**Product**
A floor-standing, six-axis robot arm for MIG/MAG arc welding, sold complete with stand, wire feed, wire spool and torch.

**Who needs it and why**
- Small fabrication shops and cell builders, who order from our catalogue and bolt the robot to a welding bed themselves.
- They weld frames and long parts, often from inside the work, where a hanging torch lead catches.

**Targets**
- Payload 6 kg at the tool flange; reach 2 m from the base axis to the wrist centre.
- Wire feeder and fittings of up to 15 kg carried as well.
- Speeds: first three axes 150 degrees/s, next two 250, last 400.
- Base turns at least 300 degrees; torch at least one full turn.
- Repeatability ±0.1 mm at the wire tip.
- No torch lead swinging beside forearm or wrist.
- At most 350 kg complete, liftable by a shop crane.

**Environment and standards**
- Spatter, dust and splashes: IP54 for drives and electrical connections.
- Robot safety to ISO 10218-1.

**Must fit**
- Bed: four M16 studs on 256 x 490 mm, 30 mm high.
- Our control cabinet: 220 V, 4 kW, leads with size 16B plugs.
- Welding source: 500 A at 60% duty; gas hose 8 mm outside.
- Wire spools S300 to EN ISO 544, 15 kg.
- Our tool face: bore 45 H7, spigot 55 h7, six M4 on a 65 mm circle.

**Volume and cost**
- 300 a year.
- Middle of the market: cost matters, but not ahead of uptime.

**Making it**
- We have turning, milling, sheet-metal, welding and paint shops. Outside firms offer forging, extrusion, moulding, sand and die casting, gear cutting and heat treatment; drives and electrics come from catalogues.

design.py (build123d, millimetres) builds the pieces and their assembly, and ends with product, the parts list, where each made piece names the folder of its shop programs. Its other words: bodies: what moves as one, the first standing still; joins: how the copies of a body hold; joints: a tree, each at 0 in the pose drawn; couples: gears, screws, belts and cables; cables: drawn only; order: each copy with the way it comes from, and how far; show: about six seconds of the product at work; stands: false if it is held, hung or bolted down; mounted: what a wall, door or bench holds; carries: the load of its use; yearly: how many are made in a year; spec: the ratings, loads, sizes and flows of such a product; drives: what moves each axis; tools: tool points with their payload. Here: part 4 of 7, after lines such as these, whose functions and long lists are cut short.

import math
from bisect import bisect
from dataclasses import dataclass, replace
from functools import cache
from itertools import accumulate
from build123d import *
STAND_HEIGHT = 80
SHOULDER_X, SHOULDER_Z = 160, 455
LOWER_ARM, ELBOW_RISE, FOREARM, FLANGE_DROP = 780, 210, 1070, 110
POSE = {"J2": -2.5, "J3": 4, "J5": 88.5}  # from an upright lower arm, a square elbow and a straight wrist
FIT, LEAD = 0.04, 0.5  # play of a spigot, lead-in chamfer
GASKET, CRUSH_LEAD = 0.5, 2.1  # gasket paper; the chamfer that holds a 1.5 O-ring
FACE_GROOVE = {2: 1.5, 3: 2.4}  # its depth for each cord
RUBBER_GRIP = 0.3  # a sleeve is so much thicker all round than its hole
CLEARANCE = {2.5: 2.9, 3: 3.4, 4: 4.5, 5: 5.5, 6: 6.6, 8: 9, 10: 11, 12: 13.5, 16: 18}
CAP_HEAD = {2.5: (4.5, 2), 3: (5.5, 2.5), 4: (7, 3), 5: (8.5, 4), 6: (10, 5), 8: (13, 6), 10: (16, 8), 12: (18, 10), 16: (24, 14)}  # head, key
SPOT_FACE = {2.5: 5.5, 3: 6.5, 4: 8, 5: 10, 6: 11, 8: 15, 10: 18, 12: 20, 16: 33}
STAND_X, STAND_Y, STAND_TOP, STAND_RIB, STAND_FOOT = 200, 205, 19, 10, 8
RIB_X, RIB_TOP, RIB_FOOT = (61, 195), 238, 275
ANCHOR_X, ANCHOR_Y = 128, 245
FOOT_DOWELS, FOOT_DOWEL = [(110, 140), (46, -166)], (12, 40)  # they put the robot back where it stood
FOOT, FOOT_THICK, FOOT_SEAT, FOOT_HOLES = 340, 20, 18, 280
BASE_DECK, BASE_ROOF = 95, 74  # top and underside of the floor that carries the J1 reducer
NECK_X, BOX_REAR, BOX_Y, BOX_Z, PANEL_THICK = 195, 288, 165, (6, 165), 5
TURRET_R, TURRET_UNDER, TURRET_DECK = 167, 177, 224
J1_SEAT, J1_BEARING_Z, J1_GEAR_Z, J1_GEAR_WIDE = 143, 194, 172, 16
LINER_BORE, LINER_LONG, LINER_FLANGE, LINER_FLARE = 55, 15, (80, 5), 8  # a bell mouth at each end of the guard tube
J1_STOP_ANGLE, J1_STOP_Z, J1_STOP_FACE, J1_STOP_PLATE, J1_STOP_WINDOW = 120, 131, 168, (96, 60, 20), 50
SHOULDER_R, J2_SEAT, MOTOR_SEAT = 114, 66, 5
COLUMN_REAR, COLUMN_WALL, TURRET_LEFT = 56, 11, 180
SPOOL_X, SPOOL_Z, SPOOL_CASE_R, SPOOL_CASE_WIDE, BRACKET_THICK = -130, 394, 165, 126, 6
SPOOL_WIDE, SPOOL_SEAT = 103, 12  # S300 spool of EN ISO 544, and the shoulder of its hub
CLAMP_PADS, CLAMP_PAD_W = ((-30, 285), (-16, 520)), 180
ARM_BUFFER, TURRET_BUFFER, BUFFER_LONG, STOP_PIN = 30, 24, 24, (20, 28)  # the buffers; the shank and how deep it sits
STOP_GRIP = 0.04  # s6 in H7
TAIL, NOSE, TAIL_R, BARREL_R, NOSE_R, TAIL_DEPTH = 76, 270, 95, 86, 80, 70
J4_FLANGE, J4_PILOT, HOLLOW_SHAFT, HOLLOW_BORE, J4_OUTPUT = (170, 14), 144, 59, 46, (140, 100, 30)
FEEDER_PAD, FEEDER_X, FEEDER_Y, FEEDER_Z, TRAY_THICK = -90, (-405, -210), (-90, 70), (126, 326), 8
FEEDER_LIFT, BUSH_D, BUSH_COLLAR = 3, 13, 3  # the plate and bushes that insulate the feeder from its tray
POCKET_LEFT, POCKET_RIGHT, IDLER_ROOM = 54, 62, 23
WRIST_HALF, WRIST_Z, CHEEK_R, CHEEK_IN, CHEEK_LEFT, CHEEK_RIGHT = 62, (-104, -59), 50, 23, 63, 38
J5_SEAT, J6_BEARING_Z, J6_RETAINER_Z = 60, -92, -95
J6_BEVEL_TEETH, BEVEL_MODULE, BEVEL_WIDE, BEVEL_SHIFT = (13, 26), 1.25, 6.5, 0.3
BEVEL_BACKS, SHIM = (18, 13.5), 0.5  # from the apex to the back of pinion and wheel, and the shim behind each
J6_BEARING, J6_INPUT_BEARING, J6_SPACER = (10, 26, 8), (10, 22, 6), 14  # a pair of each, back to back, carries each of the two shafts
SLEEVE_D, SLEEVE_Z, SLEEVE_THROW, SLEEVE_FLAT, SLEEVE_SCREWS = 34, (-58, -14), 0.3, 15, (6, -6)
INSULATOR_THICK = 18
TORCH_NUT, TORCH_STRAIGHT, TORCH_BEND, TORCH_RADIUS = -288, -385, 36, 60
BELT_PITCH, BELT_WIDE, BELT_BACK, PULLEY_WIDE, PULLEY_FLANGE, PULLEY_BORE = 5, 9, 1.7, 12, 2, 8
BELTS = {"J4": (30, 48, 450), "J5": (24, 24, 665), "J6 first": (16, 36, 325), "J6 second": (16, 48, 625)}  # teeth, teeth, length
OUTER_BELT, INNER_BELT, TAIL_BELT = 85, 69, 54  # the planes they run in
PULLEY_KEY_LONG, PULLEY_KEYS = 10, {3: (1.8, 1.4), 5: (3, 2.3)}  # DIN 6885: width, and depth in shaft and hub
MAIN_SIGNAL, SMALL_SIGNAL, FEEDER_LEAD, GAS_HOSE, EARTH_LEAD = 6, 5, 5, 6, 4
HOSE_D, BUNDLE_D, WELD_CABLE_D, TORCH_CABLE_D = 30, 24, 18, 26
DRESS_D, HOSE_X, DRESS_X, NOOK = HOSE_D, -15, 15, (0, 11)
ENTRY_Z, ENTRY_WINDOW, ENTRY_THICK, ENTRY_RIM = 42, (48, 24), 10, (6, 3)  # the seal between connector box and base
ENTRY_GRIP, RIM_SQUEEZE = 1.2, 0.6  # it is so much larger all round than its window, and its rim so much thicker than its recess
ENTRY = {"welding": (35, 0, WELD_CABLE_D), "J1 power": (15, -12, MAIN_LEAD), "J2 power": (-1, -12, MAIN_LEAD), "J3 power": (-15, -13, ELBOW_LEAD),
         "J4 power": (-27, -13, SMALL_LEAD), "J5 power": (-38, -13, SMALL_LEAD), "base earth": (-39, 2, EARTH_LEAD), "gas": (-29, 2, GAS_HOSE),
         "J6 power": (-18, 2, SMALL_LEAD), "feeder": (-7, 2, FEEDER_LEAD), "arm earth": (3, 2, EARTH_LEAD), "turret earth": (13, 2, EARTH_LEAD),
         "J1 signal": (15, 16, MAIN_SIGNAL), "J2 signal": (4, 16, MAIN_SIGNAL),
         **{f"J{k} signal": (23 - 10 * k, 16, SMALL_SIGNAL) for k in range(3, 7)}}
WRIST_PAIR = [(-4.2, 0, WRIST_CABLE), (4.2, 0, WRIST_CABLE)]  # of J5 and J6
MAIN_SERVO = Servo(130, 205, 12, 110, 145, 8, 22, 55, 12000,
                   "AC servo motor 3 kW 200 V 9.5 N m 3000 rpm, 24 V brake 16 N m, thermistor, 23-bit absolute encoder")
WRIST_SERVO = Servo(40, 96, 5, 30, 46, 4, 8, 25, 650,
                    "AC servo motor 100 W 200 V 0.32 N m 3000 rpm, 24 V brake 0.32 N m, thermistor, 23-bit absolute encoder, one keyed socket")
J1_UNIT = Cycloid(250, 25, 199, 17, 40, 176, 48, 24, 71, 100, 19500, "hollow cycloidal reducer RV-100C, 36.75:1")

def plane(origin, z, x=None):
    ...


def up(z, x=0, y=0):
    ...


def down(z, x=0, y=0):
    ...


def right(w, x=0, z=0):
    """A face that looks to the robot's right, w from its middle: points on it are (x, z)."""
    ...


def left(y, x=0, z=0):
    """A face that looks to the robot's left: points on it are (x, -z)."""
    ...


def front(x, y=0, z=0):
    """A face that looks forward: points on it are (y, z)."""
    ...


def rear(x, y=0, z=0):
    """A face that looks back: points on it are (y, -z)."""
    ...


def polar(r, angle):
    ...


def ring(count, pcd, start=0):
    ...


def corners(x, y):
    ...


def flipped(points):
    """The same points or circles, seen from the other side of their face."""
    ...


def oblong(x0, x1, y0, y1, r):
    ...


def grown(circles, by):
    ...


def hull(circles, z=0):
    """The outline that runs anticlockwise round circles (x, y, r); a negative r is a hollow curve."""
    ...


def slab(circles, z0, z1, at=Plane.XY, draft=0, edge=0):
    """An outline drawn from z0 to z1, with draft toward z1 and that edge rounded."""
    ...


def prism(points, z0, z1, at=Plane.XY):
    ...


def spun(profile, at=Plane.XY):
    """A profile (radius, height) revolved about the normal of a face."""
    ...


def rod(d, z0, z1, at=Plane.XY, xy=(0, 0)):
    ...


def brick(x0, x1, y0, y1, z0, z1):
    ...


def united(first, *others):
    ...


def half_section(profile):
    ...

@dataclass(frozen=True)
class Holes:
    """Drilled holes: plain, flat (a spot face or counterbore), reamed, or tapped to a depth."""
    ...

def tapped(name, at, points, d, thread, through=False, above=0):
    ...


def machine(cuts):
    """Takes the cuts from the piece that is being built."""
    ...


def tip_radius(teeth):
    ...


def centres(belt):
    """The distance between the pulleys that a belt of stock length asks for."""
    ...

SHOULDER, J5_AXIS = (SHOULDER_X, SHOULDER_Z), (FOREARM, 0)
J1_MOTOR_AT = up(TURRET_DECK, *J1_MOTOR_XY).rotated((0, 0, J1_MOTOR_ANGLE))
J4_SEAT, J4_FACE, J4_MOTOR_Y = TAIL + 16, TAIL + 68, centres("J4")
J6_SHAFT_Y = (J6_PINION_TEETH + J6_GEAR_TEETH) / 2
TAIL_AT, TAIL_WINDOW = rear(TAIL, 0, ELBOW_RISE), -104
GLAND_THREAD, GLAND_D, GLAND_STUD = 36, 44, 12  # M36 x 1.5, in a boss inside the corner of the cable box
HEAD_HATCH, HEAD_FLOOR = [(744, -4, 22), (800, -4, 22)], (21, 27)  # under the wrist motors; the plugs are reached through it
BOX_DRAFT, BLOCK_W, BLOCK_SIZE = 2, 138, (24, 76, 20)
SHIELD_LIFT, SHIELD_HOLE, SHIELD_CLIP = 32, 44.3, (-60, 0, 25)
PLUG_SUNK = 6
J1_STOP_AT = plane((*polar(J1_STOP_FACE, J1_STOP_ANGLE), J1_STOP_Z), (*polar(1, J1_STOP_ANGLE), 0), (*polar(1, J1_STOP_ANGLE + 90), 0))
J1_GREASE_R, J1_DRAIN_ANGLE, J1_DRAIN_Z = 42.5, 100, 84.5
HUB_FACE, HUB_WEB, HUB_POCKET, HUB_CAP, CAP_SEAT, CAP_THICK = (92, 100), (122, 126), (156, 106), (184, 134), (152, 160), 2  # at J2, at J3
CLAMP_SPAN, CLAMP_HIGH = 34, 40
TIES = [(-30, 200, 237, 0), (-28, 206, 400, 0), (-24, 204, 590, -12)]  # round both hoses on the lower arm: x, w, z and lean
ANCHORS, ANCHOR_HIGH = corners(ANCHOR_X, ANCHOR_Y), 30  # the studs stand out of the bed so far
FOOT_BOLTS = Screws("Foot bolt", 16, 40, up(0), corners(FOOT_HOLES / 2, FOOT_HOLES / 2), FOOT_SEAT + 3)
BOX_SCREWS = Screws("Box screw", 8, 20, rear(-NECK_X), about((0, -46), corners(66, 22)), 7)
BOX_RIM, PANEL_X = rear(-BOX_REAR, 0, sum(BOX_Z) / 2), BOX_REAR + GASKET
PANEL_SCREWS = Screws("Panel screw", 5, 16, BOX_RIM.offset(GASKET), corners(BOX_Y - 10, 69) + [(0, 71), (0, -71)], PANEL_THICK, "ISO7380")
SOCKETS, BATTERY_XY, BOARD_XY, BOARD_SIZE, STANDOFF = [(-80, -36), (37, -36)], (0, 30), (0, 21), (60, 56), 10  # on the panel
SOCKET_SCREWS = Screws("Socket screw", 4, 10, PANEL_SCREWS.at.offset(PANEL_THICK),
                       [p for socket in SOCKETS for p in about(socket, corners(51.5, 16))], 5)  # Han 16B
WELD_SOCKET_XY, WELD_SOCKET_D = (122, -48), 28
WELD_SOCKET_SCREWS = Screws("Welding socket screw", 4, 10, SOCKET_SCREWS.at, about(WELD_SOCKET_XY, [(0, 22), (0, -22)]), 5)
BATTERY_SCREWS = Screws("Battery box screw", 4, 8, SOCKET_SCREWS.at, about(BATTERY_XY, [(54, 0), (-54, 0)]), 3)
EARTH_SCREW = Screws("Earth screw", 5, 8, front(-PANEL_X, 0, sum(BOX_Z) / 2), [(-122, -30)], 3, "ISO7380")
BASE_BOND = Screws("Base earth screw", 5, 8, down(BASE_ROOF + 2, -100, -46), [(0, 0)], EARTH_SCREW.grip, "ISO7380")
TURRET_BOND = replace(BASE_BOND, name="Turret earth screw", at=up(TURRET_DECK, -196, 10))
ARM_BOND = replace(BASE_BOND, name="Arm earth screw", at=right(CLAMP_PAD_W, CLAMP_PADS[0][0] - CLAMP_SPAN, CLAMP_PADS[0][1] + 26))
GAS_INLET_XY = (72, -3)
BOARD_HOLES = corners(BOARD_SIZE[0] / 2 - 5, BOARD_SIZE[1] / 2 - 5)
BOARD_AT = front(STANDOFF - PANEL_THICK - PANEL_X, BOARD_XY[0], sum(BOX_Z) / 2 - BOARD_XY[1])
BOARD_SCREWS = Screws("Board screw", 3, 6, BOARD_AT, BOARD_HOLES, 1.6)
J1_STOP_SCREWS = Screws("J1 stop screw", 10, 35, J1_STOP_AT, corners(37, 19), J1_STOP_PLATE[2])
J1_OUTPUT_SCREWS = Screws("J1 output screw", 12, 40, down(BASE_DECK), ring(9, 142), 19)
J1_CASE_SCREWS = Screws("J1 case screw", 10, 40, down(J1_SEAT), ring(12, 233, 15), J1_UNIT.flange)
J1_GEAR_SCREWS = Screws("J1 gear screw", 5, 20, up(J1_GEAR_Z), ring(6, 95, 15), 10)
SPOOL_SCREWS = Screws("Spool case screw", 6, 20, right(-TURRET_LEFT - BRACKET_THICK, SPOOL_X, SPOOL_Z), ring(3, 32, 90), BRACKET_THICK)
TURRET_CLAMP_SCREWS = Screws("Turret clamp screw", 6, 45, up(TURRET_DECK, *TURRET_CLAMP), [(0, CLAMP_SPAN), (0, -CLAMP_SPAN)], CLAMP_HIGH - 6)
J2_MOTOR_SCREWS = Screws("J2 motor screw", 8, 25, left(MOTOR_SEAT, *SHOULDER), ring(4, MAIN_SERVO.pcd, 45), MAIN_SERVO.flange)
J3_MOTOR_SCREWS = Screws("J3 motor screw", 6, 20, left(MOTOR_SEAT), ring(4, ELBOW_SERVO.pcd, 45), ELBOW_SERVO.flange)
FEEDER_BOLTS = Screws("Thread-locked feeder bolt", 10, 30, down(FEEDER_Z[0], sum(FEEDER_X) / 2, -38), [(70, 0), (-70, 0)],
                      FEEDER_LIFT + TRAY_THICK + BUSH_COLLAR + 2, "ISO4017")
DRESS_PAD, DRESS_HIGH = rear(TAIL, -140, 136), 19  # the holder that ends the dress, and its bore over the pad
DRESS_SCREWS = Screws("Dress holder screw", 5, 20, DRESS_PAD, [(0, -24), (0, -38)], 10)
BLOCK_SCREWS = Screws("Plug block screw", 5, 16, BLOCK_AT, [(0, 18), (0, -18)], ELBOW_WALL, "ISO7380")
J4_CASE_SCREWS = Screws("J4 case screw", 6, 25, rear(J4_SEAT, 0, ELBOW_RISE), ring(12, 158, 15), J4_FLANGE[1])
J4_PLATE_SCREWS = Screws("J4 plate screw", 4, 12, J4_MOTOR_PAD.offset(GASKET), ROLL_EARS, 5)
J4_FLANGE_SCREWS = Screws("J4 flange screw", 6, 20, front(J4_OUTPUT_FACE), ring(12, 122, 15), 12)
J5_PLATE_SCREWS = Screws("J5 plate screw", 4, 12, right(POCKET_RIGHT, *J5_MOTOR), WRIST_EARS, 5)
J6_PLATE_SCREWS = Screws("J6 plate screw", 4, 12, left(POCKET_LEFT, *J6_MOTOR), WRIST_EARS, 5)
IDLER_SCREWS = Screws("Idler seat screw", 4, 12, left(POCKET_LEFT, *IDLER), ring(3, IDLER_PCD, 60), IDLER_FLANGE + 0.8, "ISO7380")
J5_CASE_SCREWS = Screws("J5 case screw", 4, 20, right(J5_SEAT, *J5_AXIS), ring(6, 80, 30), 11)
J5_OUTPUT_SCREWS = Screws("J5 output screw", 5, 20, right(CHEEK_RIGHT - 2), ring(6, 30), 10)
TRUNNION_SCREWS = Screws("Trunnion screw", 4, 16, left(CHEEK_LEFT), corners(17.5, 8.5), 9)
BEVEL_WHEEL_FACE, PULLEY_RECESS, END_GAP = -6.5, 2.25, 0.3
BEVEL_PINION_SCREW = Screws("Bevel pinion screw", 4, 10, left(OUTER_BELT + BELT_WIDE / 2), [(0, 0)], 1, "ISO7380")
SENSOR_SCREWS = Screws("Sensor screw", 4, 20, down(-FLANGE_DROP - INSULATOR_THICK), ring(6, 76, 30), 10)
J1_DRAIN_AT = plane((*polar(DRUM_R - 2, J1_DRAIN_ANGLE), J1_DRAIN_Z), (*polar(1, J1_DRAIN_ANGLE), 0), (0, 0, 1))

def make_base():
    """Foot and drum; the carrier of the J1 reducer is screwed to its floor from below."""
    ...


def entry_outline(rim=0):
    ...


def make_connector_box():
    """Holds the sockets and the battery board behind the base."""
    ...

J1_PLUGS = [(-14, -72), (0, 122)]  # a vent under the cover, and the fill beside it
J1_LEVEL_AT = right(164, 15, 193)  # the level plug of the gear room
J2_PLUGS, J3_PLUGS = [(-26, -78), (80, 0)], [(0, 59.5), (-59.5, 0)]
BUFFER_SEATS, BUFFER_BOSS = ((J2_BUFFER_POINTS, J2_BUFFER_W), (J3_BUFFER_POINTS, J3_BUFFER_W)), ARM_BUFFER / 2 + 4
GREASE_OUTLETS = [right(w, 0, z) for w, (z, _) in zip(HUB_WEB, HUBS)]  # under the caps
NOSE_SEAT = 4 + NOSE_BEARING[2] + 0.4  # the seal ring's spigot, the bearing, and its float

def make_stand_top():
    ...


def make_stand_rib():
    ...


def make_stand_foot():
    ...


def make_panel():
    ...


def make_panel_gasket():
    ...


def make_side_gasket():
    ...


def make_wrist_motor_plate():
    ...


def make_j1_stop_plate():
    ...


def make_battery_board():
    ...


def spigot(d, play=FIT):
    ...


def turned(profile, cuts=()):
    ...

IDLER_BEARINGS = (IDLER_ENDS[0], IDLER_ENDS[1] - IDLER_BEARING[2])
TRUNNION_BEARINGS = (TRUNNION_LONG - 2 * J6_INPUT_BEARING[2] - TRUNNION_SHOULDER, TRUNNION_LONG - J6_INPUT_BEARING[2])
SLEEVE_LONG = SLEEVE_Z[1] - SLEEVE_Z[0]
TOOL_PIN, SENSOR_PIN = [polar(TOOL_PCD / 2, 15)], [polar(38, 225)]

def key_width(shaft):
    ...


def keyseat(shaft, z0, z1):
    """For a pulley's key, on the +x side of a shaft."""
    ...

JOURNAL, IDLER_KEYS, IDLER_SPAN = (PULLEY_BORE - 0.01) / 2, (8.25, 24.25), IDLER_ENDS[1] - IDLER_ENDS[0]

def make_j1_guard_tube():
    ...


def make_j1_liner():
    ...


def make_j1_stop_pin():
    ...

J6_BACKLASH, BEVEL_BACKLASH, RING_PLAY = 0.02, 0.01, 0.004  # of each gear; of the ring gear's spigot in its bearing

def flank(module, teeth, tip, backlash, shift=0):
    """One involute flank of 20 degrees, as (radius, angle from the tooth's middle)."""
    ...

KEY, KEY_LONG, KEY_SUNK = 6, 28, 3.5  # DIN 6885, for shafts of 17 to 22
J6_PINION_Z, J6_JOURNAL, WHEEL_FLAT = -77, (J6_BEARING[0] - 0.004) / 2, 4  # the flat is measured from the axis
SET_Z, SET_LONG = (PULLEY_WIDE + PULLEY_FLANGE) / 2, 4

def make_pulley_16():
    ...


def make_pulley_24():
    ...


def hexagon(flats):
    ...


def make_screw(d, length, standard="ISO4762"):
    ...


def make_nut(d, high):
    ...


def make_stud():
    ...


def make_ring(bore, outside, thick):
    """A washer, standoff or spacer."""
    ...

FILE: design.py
def make_o_ring(bore, cord=3):
    with BuildPart() as o_ring:
        Torus((bore + cord) / 2, cord / 2)
    return o_ring.part


@cache
def make_key(wide=KEY, long=KEY_LONG):
    return slab([(0, side * (long - wide) / 2, wide / 2) for side in (-1, 1)], 0, wide)


def make_earth_lug():
    with BuildPart() as lug:
        add(make_ring(5.3, 10, EARTH_SCREW.grip))
        add([brick(4, 10, -2.5, 2.5, 0.8, EARTH_SCREW.grip), rod(5.5, 9, 17, front(0, 0, 3.5))])
    return lug.part


@cache
def make_pin(d, long):
    return turned([(0, 0), (d / 2, 0, d / 10), (d / 2, long, d / 10), (0, long)])


def make_e_clip():
    with BuildPart() as clip:
        add(make_ring(6, 12, 0.7))
        add(prism([(0, -2.55), (7, -4), (7, 4), (0, 2.55)], -1, 1), mode=Mode.SUBTRACT)
    return clip.part


def make_end_cap():
    r = SLEEVE_D / 2
    return turned([(0, 7), (0, 5.5), (r - 1.5, 5.5), (r - 1.5, 0), (r, 0, LEAD), (r, 7, LEAD)])


def core_plug(outline, deep):
    """A rubber plug that closes the hole which a core's print leaves."""
    return slab(outline, 0, deep, edge=2) - slab(grown(outline, -3), -1, deep - 3)


def make_arm_plug():
    return core_plug([(0, -22, 24.3), (0, 22, 24.3)], 10)


def make_column_plug():
    return core_plug([(0, 0, 27.6)], 14)


def make_head_plug():
    return core_plug(grown(HEAD_HATCH, RUBBER_GRIP), HEAD_FLOOR[1] - HEAD_FLOOR[0])


def make_buffer(across, deep=STOP_PIN[1]):
    r = (STOP_PIN[0] + STOP_GRIP) / 2
    return turned([(0, -deep), (r, -deep, 1), (r, 0), (across / 2, 0), (across / 2, BUFFER_LONG, 1), (0, BUFFER_LONG)])


def make_zero_plug():
    return turned([(0, -6), (3 + RUBBER_GRIP, -6, LEAD), (3 + RUBBER_GRIP, 0), (3.8, 0), (3.8, 1, 0.3), (0, 1)])


def make_feeder_bush():
    r, long = BUSH_D / 2 - 0.2, TRAY_THICK + FEEDER_LIFT - 0.5
    return turned([(5.2, -long), (r, -long, 0.3), (r, 0), (14, 0), (14, BUSH_COLLAR, LEAD), (5.2, BUSH_COLLAR)])


def make_grommet(hole, bore, wall):
    return turned([(bore / 2, 3, 1), (hole / 2 + 4, 3, 1), (hole / 2 + 4, 0), (hole / 2, 0), (hole / 2, -wall), (hole / 2 + 1.5, -wall),
                   (hole / 2 - 0.5, -wall - 2.5), (bore / 2, -wall - 2.5)])


def make_sleeve(hole, leads, deep, proud, rim=None, grip=RUBBER_GRIP):
    """A rubber sleeve that is laid round the leads and pushed into their hole, where it closes on each; its slits are left out"""
    with BuildPart() as sleeve:
        add(slab(grown(hole, grip), proud, -deep, edge=1))
        if rim:
            add(rim)
        add([rod(d, -deep - 1, proud + 1, xy=(x, y)) for x, y, d in leads], mode=Mode.SUBTRACT)
    return sleeve.part


def make_entry_seal():
    rim = slab(entry_outline(ENTRY_RIM[0]), -ENTRY_RIM[1] - RIM_SQUEEZE, 0)
    return make_sleeve(entry_outline(), ENTRY.values(), ENTRY_THICK, 0, rim, ENTRY_GRIP)


GLAND_LONG, GLAND_SOCKET = 29, 11


def make_hose_gland():
    """Its claws lock in the hose's ribs and its bush closes on the leads; both are left out"""
    r = GLAND_THREAD / 2
    with BuildPart() as gland:
        revolve(half_section([(13, -GLAND_STUD, 1), (r, -GLAND_STUD, 1), (r, 0), (GLAND_D / 2, 0), (GLAND_D / 2, 3), (19, 3),
                              (19, GLAND_LONG, 1.5), (HOSE_D / 2, GLAND_LONG), (HOSE_D / 2, GLAND_SOCKET), (13, GLAND_SOCKET)]), Axis.Z)
        add(prism(hexagon(38.1), 9, 17) - rod(GLAND_THREAD, 9, 17))
    return gland.part


BLOCK_WAYS, BLOCK_PLUG, BLOCK_THREADS = range(-30, 31, 12), 6, BLOCK_SCREWS.threads(up(0))
BLOCK_OUTLETS = [(0, 22), (-24, 22), (18, 10), (30, 10)]  # place and width, for J5, J6 and the two leads of J4


def make_plug_block():
    """With its plugs in: the main harness comes to its back, and the wrist harness and the J4 motor's leads to its side."""
    wide, long, deep = BLOCK_SIZE
    with BuildPart() as block:
        add(slab(oblong(-wide / 2, wide / 2, -long / 2, long / 2, 3), 0, -deep))
        add([brick(-7, 7, y - 5, y + 5, -deep - BLOCK_PLUG, -deep) for y in BLOCK_WAYS])
        add([brick(wide / 2, wide / 2 + BLOCK_PLUG, y - size / 2, y + size / 2, 3 - deep, -3) for y, size in BLOCK_OUTLETS])
        machine([BLOCK_THREADS])
    return block.part


def barbed_stem(r, grip):
    return half_section([(0, -grip - 2.5), (r - 0.5, -grip - 2.5), (r + 0.5, -grip - 0.3), (r + 0.5, -grip), (r, -grip), (r, 0), (0, 0)])

def make_lead_clip():
    high = SHIELD_CLIP[2]
    with BuildPart() as clip:
        add(slab(oblong(-10.5, 10.5, 0, high + 5.5, 2), -4, 4, front(0)))
        add([rod(d, -5, 5, front(0), (y, high)) for y, _, d in WRIST_PAIR], mode=Mode.SUBTRACT)
        revolve(barbed_stem(2.9, CAP_THICK), Axis.Z)
        add(brick(-4, 4, -1, 1, -5, 2), mode=Mode.SUBTRACT)
    return clip.part


MOTOR_PLUG, PLUG_LATCH = (15, 12, 9), (2.9, 4)  # reach, width and height; radius and grip of its nose


def make_motor_plug():
    """An angled plug; its contacts and latch are drawn as one barbed nose"""
    reach, wide, high = MOTOR_PLUG
    with BuildPart() as body:
        add(slab(oblong(-7, reach, -wide / 2, wide / 2, 2), 0, high))
        revolve(barbed_stem(*PLUG_LATCH), Axis.Z)
        add(brick(-4, 4, -1, 1, -8, 2), mode=Mode.SUBTRACT)
    return body.part


HOSE_WAYS = [(HOSE_X, 0, HOSE_D), (DRESS_X, 0, DRESS_D), (NOOK[0], -NOOK[1], EARTH_LEAD)]
HARNESS_WAYS = [(HOSE_X, 0, BUNDLE_D), (DRESS_X, 0, WELD_CABLE_D)]
CLAMP_WAIST = 6  # the gap between a clamp's halves, from one seat to the other


def make_hose_clamp(ways):
    """Its two halves, which the screws close on what it holds, are drawn as one"""
    with BuildPart() as clamp:
        add(slab(oblong(-CLAMP_SPAN - 8, CLAMP_SPAN + 8, -14, 14, 6), 0, CLAMP_HIGH, edge=3))
        add([rod(d, -20, 20, right(0), (x, CLAMP_HIGH / 2 + z)) for x, z, d in ways], mode=Mode.SUBTRACT)
        add(brick(HOSE_X, DRESS_X, -20, 20, (CLAMP_HIGH - CLAMP_WAIST) / 2, (CLAMP_HIGH + CLAMP_WAIST) / 2), mode=Mode.SUBTRACT)
        with Locations((CLAMP_SPAN, 0, CLAMP_HIGH), (-CLAMP_SPAN, 0, CLAMP_HIGH)):
            CounterBoreHole(CLEARANCE[6] / 2, SPOT_FACE[6] / 2, 6)
    return clamp.part


def make_dress_holder():
    """Its lid, which latches in the hose's ribs, is drawn shut"""
    r = DRESS_D / 2 + 3
    with BuildPart() as holder:
        add(slab(oblong(-12, 12, -45, 0, 4), 0, DRESS_SCREWS.grip))
        add(slab(oblong(-r, r, 0, DRESS_HIGH + r, 8), -12, 12, front(0)))
        add(rod(DRESS_D, -13, 13, front(0), (0, DRESS_HIGH)), mode=Mode.SUBTRACT)
        machine(DRESS_SCREWS.passes(up(0)))
    return holder.part


TIE_BITE = 1.5  # a tie is pulled down into a groove of the corrugated hoses


def make_cable_tie():
    pair = [(x, y, d / 2 - TIE_BITE) for x, y, d in HOSE_WAYS[:2]]
    with BuildPart() as tie:
        add(slab(grown(pair, 2), -3.8, 3.8))
        add(brick(HOSE_X - 4, HOSE_X + 4, -HOSE_D / 2 - 6, TIE_BITE - HOSE_D / 2, -5, 5))
        add(slab(pair, -6, 6), mode=Mode.SUBTRACT)
    return tie.part


WELD_SOCKET_BACK = 42


def make_welding_socket():
    """Its contact lies deep in an insulating shell, and a boot covers the lug, from which the cable leaves sideways."""
    with BuildPart() as socket:
        add(slab(oblong(-18, 18, -28, 28, 8), 0, WELD_SOCKET_SCREWS.grip))
        revolve(half_section([(0, -WELD_SOCKET_BACK), (WELD_SOCKET_D / 2, -WELD_SOCKET_BACK, 3), (WELD_SOCKET_D / 2, 0), (16, 0), (16, 18, 1),
                              (0, 18)]), Axis.Z)
        machine([Holes("contact", up(18), [(0, 0)], 13, 32, flat=True),
                 Holes("fixing", up(WELD_SOCKET_SCREWS.grip), [(0, 22), (0, -22)], CLEARANCE[4], 6, through=True)])
    return socket.part


def make_socket():
    """Bulkhead housing of size 16B with its insert and locking levers."""
    with BuildPart() as socket:
        add(slab(oblong(-56.5, 56.5, -21.5, 21.5, 4), 0, SOCKET_SCREWS.grip))
        add(slab(oblong(-46.5, 46.5, -21, 21, 4), 0, 28))
        add(slab(oblong(-41, 41, -16.5, 16.5, 3), -18, 0))
        add([brick(-30, 30, y - 1.5, y + 1.5, 12, 24) for y in (22, -22)])
        add(slab(oblong(-42, 42, -17, 17, 3), 16, 30), mode=Mode.SUBTRACT)
        with Locations((0, 0, 16)), GridLocations(9, 9, 8, 3):
            Hole(1.5, 6)
        machine([Holes("fixing", up(SOCKET_SCREWS.grip), corners(51.5, 16), CLEARANCE[4], 6, through=True)])
    return socket.part


GAS_UNION, GAS_SOCKET = 20, 8  # its thread, and where the inner hose bottoms


def make_gas_inlet():
    """A push-in socket at each end; collets and seals are left out"""
    r = GAS_HOSE / 2
    with BuildPart() as inlet:
        revolve(half_section([(2, -GAS_SOCKET), (r, -GAS_SOCKET), (r, -GAS_UNION - 2), (4.8, -GAS_UNION - 2), (4.8, -GAS_UNION), (6, -GAS_UNION, LEAD),
                              (6, 0), (7.5, 0), (7.5, 16, 1), (4, 16), (4, 4), (2, 4)]), Axis.Z)
        add(prism(hexagon(17), 0, 4) - rod(4, 0, 4))
    return inlet.part


def make_battery_box():
    with BuildPart() as box:
        add(slab(oblong(-12, 12, -61, 61, 6), 0, BATTERY_SCREWS.grip))
        add(slab(oblong(-26, 26, -46, 46, 5), 0, 26, draft=2, edge=3))
        machine([Holes("fixing", up(BATTERY_SCREWS.grip), [(0, 54), (0, -54)], CLEARANCE[4], 4, through=True)])
    return box.part


def make_belt(name):
    """The belt's back, from the driving pulley at the origin to the driven one on +x; its teeth are left out"""
    small, large, _ = BELTS[name]
    pulleys = [(0, 0, tip_radius(small) + 0.02), (centres(name), 0, tip_radius(large) + 0.02)]
    with BuildPart() as belt:
        with BuildSketch():
            add(Face(hull(grown(pulleys, BELT_BACK))))
            add(Face(hull(pulleys)), mode=Mode.SUBTRACT)
        extrude(amount=BELT_WIDE / 2, both=True)
    return belt.part


# ---------------------------------------------------------------- servo motors: flange at z = 0, shaft up, plugs on +x
def servo_stations(servo):
    """Where the stator ends, the brake ends, and the plugs stand."""
    return [-round(share * servo.length) for share in (0.6, 0.8, 0.5, 0.89)]


def servo_shell(servo, z0, z1):
    half, corner = servo.side / 2, servo.pcd / 2 / math.sqrt(2) - CAP_HEAD[servo.screw][0] / 2 - 1
    quarter = [(half, -corner + 1), (half, corner - 1), (corner, corner)]
    return prism([(x * c - y * s, x * s + y * c) for c, s in ((1, 0), (0, 1), (-1, 0), (0, -1)) for x, y in quarter], z0, z1)


def servo_socket(servo):
    return front(servo.side / 2 + 1, 0, servo_stations(servo)[2])


def servo_plug(servo, z, d):
    if servo is WRIST_SERVO:
        return slab(oblong(-7, 7, -6, 6, 2), -2, 0, servo_socket(servo))
    if servo.side < 100:
        return brick(0, servo.side / 2 + 4, -7, 7, z - 5, z + 5)
    return spun([(0, 0), (d / 2 + 3, 0), (d / 2 + 3, servo.side / 2 + 4), (d / 2, servo.side / 2 + 4), (d / 2, servo.side / 2 + 26, 2),
                 (0, servo.side / 2 + 26)], front(0, 0, z))


def rotor_profile(servo, play=0):
    shaft, drum, stator = servo.shaft / 2, 0.27 * servo.side, servo_stations(servo)[0]
    return [(0, 8 - servo.length - play), (shaft / 2 + play, 8 - servo.length - play), (shaft / 2 + play, stator - 3), (shaft + play, stator - 3),
            (shaft + play, stator + 6 - play),
            (drum + 10 * play, stator + 6 - play), (drum + 10 * play, play - servo.flange - 6), (shaft + play, play - servo.flange - 6),
            (shaft + play, servo.reach, LEAD), (0, servo.reach)]


@cache
def make_stator(servo):
    half, (end, _, plug, _) = servo.side / 2, servo_stations(servo)
    with BuildPart() as stator:
        add(slab(oblong(-half, half, -half, half, servo.side / 12), -servo.flange, 0))
        add(servo_shell(servo, end, -servo.flange))
        if servo.side >= 100:
            ribs = [brick(half - 3, half + 1, y - 2, y + 2, end + 8, -servo.flange - 10) for y in range(-24, 25, 12)]
            add([rib.rotate(Axis.Z, angle) for rib in ribs for angle in (90, 180, 270)], mode=Mode.SUBTRACT)
        add([rod(servo.pilot - FIT, 0, servo.flange / 2), servo_plug(servo, plug, 26)])
        if servo is WRIST_SERVO:
            r, grip = PLUG_LATCH
            add([rod(2 * r + 0.2, -grip, 0, servo_socket(servo)), rod(2 * r + 1.2, -grip - 3, -grip, servo_socket(servo))], mode=Mode.SUBTRACT)
        revolve(half_section(rotor_profile(servo, 0.04)), Axis.Z, mode=Mode.SUBTRACT)
        machine([Holes("fixing", up(0), ring(4, servo.pcd, 45), CLEARANCE[servo.screw], servo.flange, through=True)])
    return stator.part


@cache
def make_brake(servo):
    start, end, _, _ = servo_stations(servo)
    with BuildPart() as brake:
        add(servo_shell(servo, end, start))
        revolve(half_section(rotor_profile(servo, 0.04)), Axis.Z, mode=Mode.SUBTRACT)
    return brake.part


@cache
def make_encoder(servo):
    _, start, _, plug = servo_stations(servo)
    with BuildPart() as encoder:
        add(slab([(0, 0, 0.39 * servo.side)], start, -servo.length, edge=servo.side / 14))
        if servo is not WRIST_SERVO:
            add(servo_plug(servo, plug, 20))
        revolve(half_section(rotor_profile(servo, 0.04)), Axis.Z, mode=Mode.SUBTRACT)
    return encoder.part


def key_seat(servo):
    return front(servo.shaft / 2 - KEY_SUNK, 0, servo.reach - 3 - KEY_LONG / 2)


def shaft_thread(servo):
    return tapped("end screw", up(servo.reach), [(0, 0)], 6, 18)


@cache
def make_rotor(servo):
    with BuildPart() as rotor:
        revolve(half_section(rotor_profile(servo)), Axis.Z)
        if servo.side >= 100:
            add(key_seat(servo) * make_key(), mode=Mode.SUBTRACT)
            machine([shaft_thread(servo)])
        else:
            machine([keyseat(servo.shaft, servo.reach - 14.5, servo.reach + 4)])
    return rotor.part


# ---------------------------------------------------------------- cycloidal reducers, without their discs and pins
def carrier_profile(unit, play=0):
    """The outside of the carrier with its discs, between the two main bearings."""
    r, discs = unit.output / 2 + play, unit.output / 2 + 5 + play
    return [(r, -unit.back), (r, -6 - play), (discs, -2 - play), (discs, unit.flange - 6 + play), (r, unit.flange - 2 + play), (r, unit.face)]


def o_ring_height(unit):
    return -unit.pilot_long / 2


def make_reducer_case(unit, screws):
    pilot, groove, z = spigot(unit.pilot), unit.pilot / 2 - 2.5, o_ring_height(unit)
    inside = [(r, min(max(height, -unit.pilot_long), unit.nose)) for r, height in carrier_profile(unit, 0.04)]
    outside = [(pilot, unit.nose), (pilot, unit.flange), (unit.outside / 2, unit.flange, 1), (unit.outside / 2, 0, 1), (pilot, 0), (pilot, z + 2),
               (groove, z + 2), (groove, z - 2), (pilot, z - 2),
               (pilot, -unit.pilot_long, LEAD)]
    return turned(inside + outside, screws.passes(up(0), sunk=unit.flange - screws.grip))


def output_threads(unit, screws):
    return screws.threads(up(unit.face))


def make_reducer_output(unit, screws):
    *side, (r, face) = carrier_profile(unit)
    bore = unit.bore / 2
    inside = [(bore, face), (bore, -6.9), (53.05, -6.9), (53.05, -unit.back)] if unit is J1_UNIT else [(bore, face), (bore, -unit.back)]
    ways = [Holes("grease way", up(face), ring(3, 2 * J1_GREASE_R, 20), 8, face + 7, through=True)] * (unit is J1_UNIT)
    return turned([*side, (r, face - 16), (r - FIT / 2, face - 16), (r - FIT / 2, face, LEAD), *inside], [output_threads(unit, screws), *ways])


J1_SLEEVE_THREADS = J1_GEAR_SCREWS.threads(up(0))


def make_j1_reducer_input():
    return turned([(36, -22), (53, -22), (53, 0), (40, 0), (40, -2.5), (36, -2.5)], [J1_SLEEVE_THREADS])


INPUT_GRIP = 45


def make_input_gear(servo, sleeve, stem):
    r, end = servo.shaft / 2 + 0.01, servo.reach + INPUT_GRIP
    with BuildPart() as gear:
        revolve(half_section([(r, 14, LEAD), (sleeve / 2, 14, LEAD), (sleeve / 2, servo.reach + 4, 2), (stem / 2, servo.reach + 4),
                              (stem / 2, end, 1), (3.3, end), (3.3, servo.reach), (r, servo.reach)]), Axis.Z)
        add(brick(0, r - KEY_SUNK + KEY + 0.3, -KEY / 2, KEY / 2, 0, servo.reach), mode=Mode.SUBTRACT)
    return gear.part


# ---------------------------------------------------------------- strain wave gears: z = 0 at the seat of the case; without teeth
J4_OUTPUT_THREADS = J4_FLANGE_SCREWS.threads(up(J4_OUTPUT[2]))


def make_j4_case():
    (outside, thick), shaft = J4_FLANGE, HOLLOW_SHAFT / 2 + 0.04
    return turned([(shaft, -24), (58, -24, 1), (58, -thick), (outside / 2, -thick, LEAD), (outside / 2, 0), (spigot(J4_PILOT), 0),
                   (spigot(J4_PILOT), 12, LEAD), (62.04, 12), (62.04, 10), (65.04, 7), (62.04, 4), (62.04, 1.9), (51.1, 1.9), (51.1, -thick),
                   (shaft, -thick)], J4_CASE_SCREWS.passes(down(0)))


def make_j4_flexspline():
    (outside, recess, face), shaft = J4_OUTPUT, HOLLOW_SHAFT / 2 + 0.04
    return turned([(50.2, -12), (51, -12), (51, 2), (62, 2), (62, 4), (65, 7), (62, 10), (62, 12.5), (outside / 2, 12.5), (outside / 2, face, LEAD),
                   (recess / 2, face), (recess / 2, face - 3), (HOLLOW_BORE / 2, face - 3), (HOLLOW_BORE / 2, 18), (shaft, 18), (shaft, 10), (50.2, 10)],
                  [J4_OUTPUT_THREADS])


def make_j4_wave_generator():
    r, bore = (HOLLOW_SHAFT - 0.02) / 2, HOLLOW_BORE / 2
    with BuildPart() as generator:
        revolve(half_section([(bore, -45), (r, -45, LEAD), (r, -13.9), (33, -13.9), (33, -11), (50.1, -11), (50.1, 1), (r, 1), (r, 17.9), (bore, 17.9)]),
                Axis.Z)
        machine([keyseat(HOLLOW_SHAFT, -43.5, -31)])
    return generator.part


def make_j5_case():
    return turned([(24.6, 6), (45, 6, LEAD), (45, 0), (spigot(70), 0), (spigot(70), -19, LEAD), (27.04, -19), (27.04, -18), (29.04, -16),
                   (27.04, -14), (27.04, -12.9), (24.6, -12.9)],
                  replace(J5_CASE_SCREWS, grip=6).passes(up(0)))


def make_j5_flexspline():
    face = CHEEK_RIGHT - J5_SEAT
    return turned([(0, face - 2), (spigot(42), face - 2, LEAD), (spigot(42), face), (27, face), (27, -18), (29, -16), (27, -14), (27, -13),
                   (24.5, -13), (24.5, 4), (23.5, 4), (23.5, -14), (0, -14)],
                  J5_OUTPUT_SCREWS.passes(up(face - 2)))


def make_j5_wave_generator():
    with BuildPart() as generator:
        revolve(half_section([(0, -5), (23.45, -5, LEAD), (23.45, 3), (5.2, 3), (5.2, 6), (JOURNAL, 6), (JOURNAL, 31, 0.4), (0, 31)]), Axis.Z)
        machine([keyseat(PULLEY_BORE, 20, 35)])
    return generator.part


def bevel(teeth, mate, shift, face, body):
    """A straight bevel gear with its apex at the origin and a tooth on +x. face: the height of its small end; body: its profile from there round to its back."""
    cone, slant = math.atan2(teeth, mate), BEVEL_MODULE * math.hypot(teeth, mate) / 2
    sin, cos, toe = math.sin(cone), math.cos(cone), 1 - BEVEL_WIDE / slant
    heel = lambda rise: (slant * sin + rise * cos, -slant * cos + rise * sin)
    virtual, tip, under = teeth / cos, heel((1 + shift) * BEVEL_MODULE), heel((shift - 1.6) * BEVEL_MODULE)
    side = []
    for r, angle in flank(BEVEL_MODULE, virtual, (1.3 + shift) * BEVEL_MODULE, BEVEL_BACKLASH, shift):
        radius, z = heel(r - BEVEL_MODULE * virtual / 2)
        side.append((radius / -z, 180 / teeth - angle / cos))
    outline = [polar(r, angle) for r, angle in side] + [polar(r, -angle) for r, angle in reversed(side)]
    gap = Solid.make_loft([Wire.make_polygon([(x * depth, y * depth, -depth) for x, y in outline]) for depth in (0.3 * slant * cos, 1.3 * slant * cos)],
                          ruled=True)
    front_edge = [(toe * tip[0], toe * tip[1]), (toe * heel((face / toe + slant * cos) / sin)[0], face)]
    with BuildPart() as gear:
        revolve(half_section([*body, (body[-1][0], under[1]), *[under] * (under[0] > body[-1][0]), tip, *front_edge]), Axis.Z)
        add([gap.rotate(Axis.Z, 360 * (k + 0.5) / teeth) for k in range(teeth)], mode=Mode.SUBTRACT)
    return gear.part


SHANK_END = J6_SHAFT_Y - BEVEL_PINION_SCREW.at.origin.Y + END_GAP
SHANK_THREAD = BEVEL_PINION_SCREW.threads(down(SHANK_END))


def make_bevel_pinion():
    back, face = -BEVEL_BACKS[0], -11
    with BuildPart() as pinion:
        add(bevel(*J6_BEVEL_TEETH, BEVEL_SHIFT, face, [(0, face), (0, SHANK_END), (J6_JOURNAL, SHANK_END, 0.3), (J6_JOURNAL, back), (6.7, back)]))
        add(keyseat(J6_BEARING[0], SHANK_END - 4, SHANK_END + PULLEY_KEY_LONG).solids()[0].rotate(Axis.Z, -90), mode=Mode.SUBTRACT)
        machine([SHANK_THREAD])
    return pinion.part


def make_bevel_wheel():
    r, back = J6_BEARING[0] / 2, -BEVEL_BACKS[1]
    with BuildPart() as wheel:
        add(bevel(*J6_BEVEL_TEETH[::-1], -BEVEL_SHIFT, BEVEL_WHEEL_FACE, [(r, BEVEL_WHEEL_FACE), (r, back), (J6_SPACER / 2, back)]))
        add(brick(WHEEL_FLAT, r + 0.5, -r, r, back, BEVEL_WHEEL_FACE) & rod(2 * r + 0.2, back, 0))
        add(rod(SLEEVE_D - 4 * SLEEVE_THROW, back, 0), mode=Mode.INTERSECT)
    return wheel.part


# ---------------------------------------------------------------- welding equipment
FEEDER_THREADS = FEEDER_BOLTS.threads()
FEEDER_INLET, FEEDER_POWER = (FEEDER_X[0] - 26, -64, 196), (FEEDER_X[1] + 14, -58, 156)
FEEDER_KNOB, FEEDER_GAS, FEEDER_CONTROL = (-8, FEEDER_Z[1] - 14), (-58, FEEDER_Z[1] - 24), (FEEDER_X[1] + 12, -20, 150)
FEEDER_STEMS = tapped("stems", front(FEEDER_X[1]), [FEEDER_KNOB, FEEDER_GAS], 10, 13)


def make_feeder():
    (x0, x1), (y0, y1), (z0, z1) = FEEDER_X, FEEDER_Y, FEEDER_Z
    with BuildPart() as feeder:
        add(brick(x0, x1, y0, y1, z0, z1))
        fillet(feeder.edges(), 5)
        louvre = prism([(y0 + 1, -5), (y0 - 6, -5), (y0 - 5, 0, 4), (y0 + 1, 7)], -24, 24, front(0))
        add([louvre.moved(Pos(x, 0, z)) for x in (x0 + 45, x1 - 52) for z in range(z0 + 62, z1 - 40, 29)])
        add([rod(44, 0, 24, front(x1, 0, ELBOW_RISE)), rod(26, 0, 14, front(x1, *FEEDER_POWER[1:])), rod(16, 0, 12, front(x1, *FEEDER_CONTROL[1:])),
             rod(24, 0, 26, rear(x0, *FEEDER_INLET[1:]))])
        add(slab(oblong(-84, -44, 214, 264, 5), x0, x0 - 48, front(0), edge=4))
        add(slab(oblong(x0 + 12, x1 - 12, z0 + 12, z1 - 12, 6), -y1, -y1 - 2, right(0)))
        machine([FEEDER_THREADS, FEEDER_STEMS])
    return feeder.part


def make_feeder_knob():
    with BuildPart() as knob:
        revolve(half_section([(0, -10), (5, -10, LEAD), (5, 0), (9, 0), (9, 8), (21, 10), (21, 30, 4), (0, 30)]), Axis.Z)
        with PolarLocations(23, 8):
            Cylinder(4, 80, mode=Mode.SUBTRACT)
    return knob.part


def make_gas_coupling():
    return united(rod(20, 0, 30), rod(10, -10, 0), rod(16, -6, 48, right(0, 0, 18)))


SPOOL_THREADS = SPOOL_SCREWS.threads(plane((0, 0, 0), (0, 0, -1)))
SPOOL_OUTLET = (-112, 170, 30)  # x and height from the hub, and from the bracket


def spool_shell(z0, z1):
    r = SPOOL_CASE_R
    return slab([(0, 0, r)], z0, z1, edge=24) - slab([(0, 0, r - 3)], z0, z1 - math.copysign(3, z1 - z0), edge=21)


def make_spool_case():
    with BuildPart() as case:
        add(spool_shell(SPOOL_CASE_WIDE / 2, 0))
        add([rod(51, 2, SPOOL_CASE_WIDE - 3), rod(70, 2, SPOOL_SEAT)])
        add(rod(26, 60, SPOOL_OUTLET[1], right(0), (SPOOL_OUTLET[0], SPOOL_OUTLET[2])) - rod(2 * SPOOL_CASE_R - 3, -1, SPOOL_CASE_WIDE))
        machine([SPOOL_THREADS])
    return case.part


def make_spool_lid():
    return spool_shell(SPOOL_CASE_WIDE / 2, SPOOL_CASE_WIDE)


def make_spool_band():
    return make_ring(2 * SPOOL_CASE_R, 2 * SPOOL_CASE_R + 6, 12)


def make_wire_spool():
    return turned([(25.75, 0), (150, 0), (150, 3), (132, 3), (132, SPOOL_WIDE - 3), (150, SPOOL_WIDE - 3), (150, SPOOL_WIDE), (25.75, SPOOL_WIDE)])


SENSOR_TOP, SENSOR_DEEP = -FLANGE_DROP - INSULATOR_THICK, 56


def make_collision_sensor():
    end = TORCH_NUT - SENSOR_TOP
    return turned([(16, 2), (spigot(50), 2, LEAD), (spigot(50), 0), (44, 0, 1), (44, -20), (43, -20), (43, -23), (44, -23), (44, -29), (43, -29),
                   (43, -32), (44, -32), (44, -58, 4), (31, -58), (31, -64),
                   (33, -64), (33, -112, 3), (21, -112), (21, end, 2), (15, end), (15, end - 9, LEAD), (0, end - 9), (0, -SENSOR_DEEP), (16, -SENSOR_DEEP)],
                  [*SENSOR_SCREWS.passes(down(0), sunk=49, beyond=1), Holes("sensor pin", up(0), flipped(SENSOR_PIN), 4.1, 5)])


def make_torch_nut():
    with BuildPart() as nut:
        revolve(half_section([(15, -1), (19.5, -1, 1), (19.5, -16, 2), (11, -16), (11, -12), (15, -12)]), Axis.Z)
        with PolarLocations(20.5, 12):
            Cylinder(2, 40, mode=Mode.SUBTRACT)
    return nut.part


TORCH_WAY = Vector(-math.sin(math.radians(TORCH_BEND)), 0, -math.cos(math.radians(TORCH_BEND)))
NECK_BEND = Vector(-TORCH_RADIUS * (1 + TORCH_WAY.Z), 0, TORCH_STRAIGHT - TORCH_NUT + TORCH_RADIUS * TORCH_WAY.X)
NOZZLE_AT = Plane(NECK_BEND + TORCH_WAY * 34, z_dir=TORCH_WAY)


def make_torch_neck():
    with BuildPart() as neck:
        with BuildLine():
            straight = Line((0, 0, -12), (0, 0, TORCH_STRAIGHT - TORCH_NUT))
            TangentArc(straight @ 1, NECK_BEND, tangent=(0, 0, -1))
            Line(NECK_BEND, NOZZLE_AT.origin)
        with BuildSketch(up(-12)):
            Circle(11)
        sweep()
        add([rod(28, -12, -9), rod(25, -22, 0, NOZZLE_AT), rod(19, 0, 18, NOZZLE_AT)])
    return neck.part


def make_gas_nozzle():
    return turned([(9.5, 0), (12.5, 0), (12.5, 38), (9.5, 58), (7.5, 58), (9.5, 38)])


def make_contact_tip():
    return turned([(0.6, 18), (4, 18), (4, 50), (2.5, 57), (0.6, 57)])


# ---------------------------------------------------------------- where everything stands
STAND = Rot(0, 0, -90)
BASE = STAND * Pos(0, 0, STAND_HEIGHT)
ARM_FRAME = BASE * Pos(SHOULDER_X, 0, SHOULDER_Z) * Rot(0, POSE["J2"], 0)
ELBOW = ARM_FRAME * Pos(0, 0, LOWER_ARM) * Rot(0, POSE["J3"], 0)
FORE = ELBOW * Pos(0, 0, ELBOW_RISE)
WRIST = FORE * Pos(FOREARM, 0, 0) * Rot(0, POSE["J5"] - 90, 0)


def on(frame, at, turn=0):
    return frame * at.location * Rot(0, 0, turn)


def pulley_on(shaft, middle, flange_inside):
    """A pulley on a shaft, with its belt at that height."""
    reach = PULLEY_FLANGE + 0.25 + BELT_WIDE / 2
    return shaft * (Pos(0, 0, middle - reach) if flange_inside else Pos(0, 0, middle + reach) * Rot(180, 0, 0))


def key_in(pulley, bore=PULLEY_BORE, middle=PULLEY_WIDE / 2):
    wide = key_width(bore)
    return on(pulley, front(bore / 2 - PULLEY_KEYS[wide][0], 0, middle))


def set_screw_in(pulley, bore=PULLEY_BORE):
    wide = key_width(bore)
    return on(pulley, front(bore / 2 - PULLEY_KEYS[wide][0] + wide + SET_LONG, 0, SET_Z))


def belt_on(frame, at, driver, driven):
    return frame * at.location * Pos(*driver) * Rot(0, 0, math.degrees(math.atan2(driven[1] - driver[1], driven[0] - driver[0])))


PANEL, J1_AT = on(BASE, PANEL_SCREWS.at), on(BASE, down(J1_SEAT))
J1_MOTOR = on(BASE, J1_MOTOR_AT) * Rot(180, 0, 0) * Rot(0, 0, -90)
J1_PINION_AT = J1_MOTOR * Pos(0, 0, MAIN_SERVO.reach - 1) * Rot(180, 0, 0)
J2_MOTOR, J3_MOTOR = on(BASE, right(-MOTOR_SEAT, *SHOULDER), 180), on(ELBOW, right(-MOTOR_SEAT))
J4_MOTOR = on(ELBOW, J4_PLATE_SCREWS.at, -90)
J5_MOTOR_AT, J6_MOTOR_AT = on(FORE, J5_PLATE_SCREWS.at, -90), on(FORE, J6_PLATE_SCREWS.at, 90)
MOTOR_PLUGS = [on(J5_MOTOR_AT, servo_socket(WRIST_SERVO), 180), on(J6_MOTOR_AT, servo_socket(WRIST_SERVO))]
J4_AT, J5_AT = on(FORE, front(J4_SEAT)), on(FORE, J5_CASE_SCREWS.at)
IDLER_AT, TRUNNION_AT, J6_SHAFT = on(FORE, IDLER_SCREWS.at), on(WRIST, TRUNNION_SCREWS.at), WRIST * Pos(0, J6_SHAFT_Y, 0)
SPOOL_AT, TORCH = on(BASE, left(TURRET_LEFT + BRACKET_THICK, SPOOL_X, SPOOL_Z)), WRIST * Pos(0, 0, TORCH_NUT)
J4_PULLEYS = [pulley_on(J4_MOTOR, TAIL - GASKET - TAIL_BELT, False), pulley_on(on(FORE, rear(TAIL)), TAIL - TAIL_BELT, True)]
J5_PULLEYS = [pulley_on(J5_MOTOR_AT, OUTER_BELT - POCKET_RIGHT, True), pulley_on(J5_AT, OUTER_BELT - J5_SEAT, False)]
J6_PULLEYS = [pulley_on(J6_MOTOR_AT, INNER_BELT - POCKET_LEFT, False), pulley_on(IDLER_AT, INNER_BELT - POCKET_LEFT, True),
              pulley_on(IDLER_AT, OUTER_BELT - POCKET_LEFT, True), pulley_on(TRUNNION_AT, OUTER_BELT - CHEEK_LEFT, False)]
PULLEY_KEY_PLACES = [key_in(J4_PULLEYS[1], HOLLOW_SHAFT), key_in(J5_PULLEYS[0], middle=3.5), key_in(J5_PULLEYS[1], middle=6.5),
                     *map(key_in, J6_PULLEYS[:3]), key_in(J6_PULLEYS[3], J6_BEARING[0], PULLEY_RECESS + END_GAP + PULLEY_KEY_LONG / 2)]
BEARINGS_608, BEARINGS_698 = [IDLER_AT * Pos(0, 0, z) for z in IDLER_BEARINGS], [J5_AT * Pos(0, 0, z) for z in (6, 12)]
BEARINGS_7000 = [J6_SHAFT * Pos(0, 0, z) for z in (SLEEVE_Z[0], SLEEVE_Z[1] - J6_BEARING[2])]
BEARINGS_71900 = [TRUNNION_AT * Pos(0, 0, z) for z in TRUNNION_BEARINGS]
SPACERS_AT, SPACER_LONG = BEARINGS_7000[0] * Pos(0, 0, J6_BEARING[2]), SLEEVE_LONG - 2 * J6_BEARING[2]
NOSE_BEARING_AT, SHIELD_AT = on(FORE, front(NOSE - NOSE_SEAT + 0.2)), on(ELBOW, TAIL_AT.offset(SHIELD_LIFT))
PANEL_LUG = on(BASE, EARTH_SCREW.at) * Pos(*EARTH_SCREW.points[0])
BONDS = [on(BASE, BASE_BOND.at, 180), on(BASE, TURRET_BOND.at), on(ARM_FRAME, ARM_BOND.at, 90)]
TIE_PLACES = [Pos(x, -w, z) * Rot(0, lean, 0) for x, w, z, lean in TIES]
BUFFERS = [on(ARM_FRAME, left(-w, *point)) for points, w in BUFFER_SEATS for point in points]
IN_GROOVE, IN_SMALL_GROOVE, IN_CHAMFER = *[Pos(0, 0, cord / 2 - FACE_GROOVE[cord]) for cord in (3, 2)], Pos(0, 0, 0.6)  # the middle of an O-ring
PLUGS = [frame * at.location * Pos(*point)
         for frame, at,
         points in ((BASE, up(TURRET_DECK - PLUG_SUNK - 1.5), J1_PLUGS), (BASE, J2_MOTOR_SCREWS.at, J2_PLUGS), (ELBOW, J3_MOTOR_SCREWS.at, J3_PLUGS))
         for point in points] + [*[on(ARM_FRAME, at) for at in GREASE_OUTLETS], on(BASE, J1_LEVEL_AT.offset(-1.5))]
CLAMPS = [on(BASE, TURRET_CLAMP_SCREWS.at, -90), *[on(ARM_FRAME, right(CLAMP_PAD_W, *pad)) for pad in CLAMP_PADS]]

if __name__ == "__main__":
    stand_foot, stand_rib, socket, clamp, buffer = make_stand_foot(), make_stand_rib(), make_socket(), make_hose_clamp(HOSE_WAYS), make_buffer(ARM_BUFFER)
    wrist_plate, pulley_16, pulley_24, side_gasket = make_wrist_motor_plate(), make_pulley_16(), make_pulley_24(), make_side_gasket()
    lug, tie, bush, liner = make_earth_lug(), make_cable_tie(), make_feeder_bush(), make_j1_liner()
    assembly = Compound(children=[
        *[STAND * Pos(x, 0, 0) * stand_foot for x in (ANCHOR_X, -ANCHOR_X)],  # Stand foot
        *[on(STAND, front(side * x - STAND_RIB / 2, 0, STAND_FOOT)) * stand_rib for side in (1, -1) for x in RIB_X],  # Stand rib
        STAND * Pos(0, 0, STAND_HEIGHT - STAND_TOP) * make_stand_top(),  # Stand top-1

        *[BASE * Pos(*point, -STAND_TOP) * make_pin(*FOOT_DOWEL) for point in FOOT_DOWELS],  # Foot dowel
        *[STAND * Pos(*point, STAND_FOOT) * make_ring(17, 30, 3) for point in ANCHORS],  # Washer M16
        *[STAND * Pos(*point, ANCHOR_HIGH) * make_stud() for point in ANCHORS],  # Anchor stud
        *[STAND * Pos(*point, STAND_FOOT + 3) * make_nut(16, 14.8) for point in ANCHORS],  # Anchor nut

        BASE * make_base(),  # Base-1
        *[BASE * Pos(*point, FOOT_SEAT) * make_ring(17, 30, 3) for point in FOOT_BOLTS.points],  # Washer M16
        *FOOT_BOLTS.fitted(BASE),  # Foot bolt
        BASE * Pos(0, 0, BASE_ROOF + 2) * make_j1_guard_tube(),  # J1 guard tube-1
        *[on(BASE, at) * liner for at in (down(BASE_ROOF - 1), up(TURRET_DECK - LINER_FLANGE[1]))],  # J1 liner
        on(BASE, J1_STOP_AT) * make_j1_stop_plate(),  # J1 stop plate-1
        on(BASE, J1_STOP_AT.offset(J1_STOP_PLATE[2])) * make_j1_stop_pin(),  # J1 stop pin-1
        *J1_STOP_SCREWS.fitted(BASE),  # J1 stop screw
        on(BASE, J1_DRAIN_AT) * make_screw(12, 12, "ISO4026"),  # Drain plug-1
        BASE * make_connector_box(),  # Connector box-1
        on(BASE, front(-NECK_X, 0, ENTRY_Z)) * make_entry_seal(),  # Entry seal-1
        *BOX_SCREWS.fitted(BASE),  # Box screw
        on(BASE, BOX_RIM) * make_panel_gasket(),  # Panel gasket-1
        PANEL * make_panel(),  # Connector panel-1
        *PANEL_SCREWS.fitted(BASE),  # Panel screw
        PANEL * Pos(*SOCKETS[0], PANEL_THICK) * socket,  # Power socket-1
        PANEL * Pos(*SOCKETS[1], PANEL_THICK) * socket,  # Encoder socket-1
        *SOCKET_SCREWS.fitted(BASE),  # Socket screw
        PANEL * Pos(*WELD_SOCKET_XY, PANEL_THICK) * make_welding_socket(),  # Welding socket-1
        *WELD_SOCKET_SCREWS.fitted(BASE),  # Welding socket screw
        PANEL_LUG * lug,  # Earth lug-1
        *EARTH_SCREW.fitted(BASE),  # Earth screw
        *[place * lug for place in BONDS],  # Earth lug
        *BASE_BOND.fitted(BASE),  # Base earth screw
        *TURRET_BOND.fitted(BASE),  # Turret earth screw
        *ARM_BOND.fitted(ARM_FRAME),  # Arm earth screw
        PANEL * Pos(*GAS_INLET_XY, PANEL_THICK) * make_gas_inlet(),  # Gas inlet-1
        PANEL * Pos(*GAS_INLET_XY, -6) * make_nut(12, 6),  # Gas inlet nut-1
        PANEL * Pos(*BATTERY_XY, PANEL_THICK) * Rot(0, 0, 90) * make_battery_box(),  # Battery box-1
        *BATTERY_SCREWS.fitted(BASE),  # Battery box screw
        *[on(BASE, BOARD_AT) * Pos(*point, -STANDOFF) * make_ring(3, 4.2, STANDOFF) for point in BOARD_HOLES],  # Standoff
        on(BASE, BOARD_AT) * make_battery_board(),  # Battery board-1
        *BOARD_SCREWS.fitted(BASE),  # Board screw

        J1_AT * make_reducer_output(J1_UNIT, J1_OUTPUT_SCREWS),  # J1 reducer carrier-1
        J1_AT * make_reducer_case(J1_UNIT, J1_CASE_SCREWS),  # J1 reducer case-1
        J1_AT * Pos(0, 0, o_ring_height(J1_UNIT)) * make_o_ring(J1_UNIT.pilot - 5),  # J1 O-ring-1
        on(BASE, up(BASE_DECK)) * IN_GROOVE * make_o_ring(J1_UNIT.face_seal),  # J1 face O-ring-1
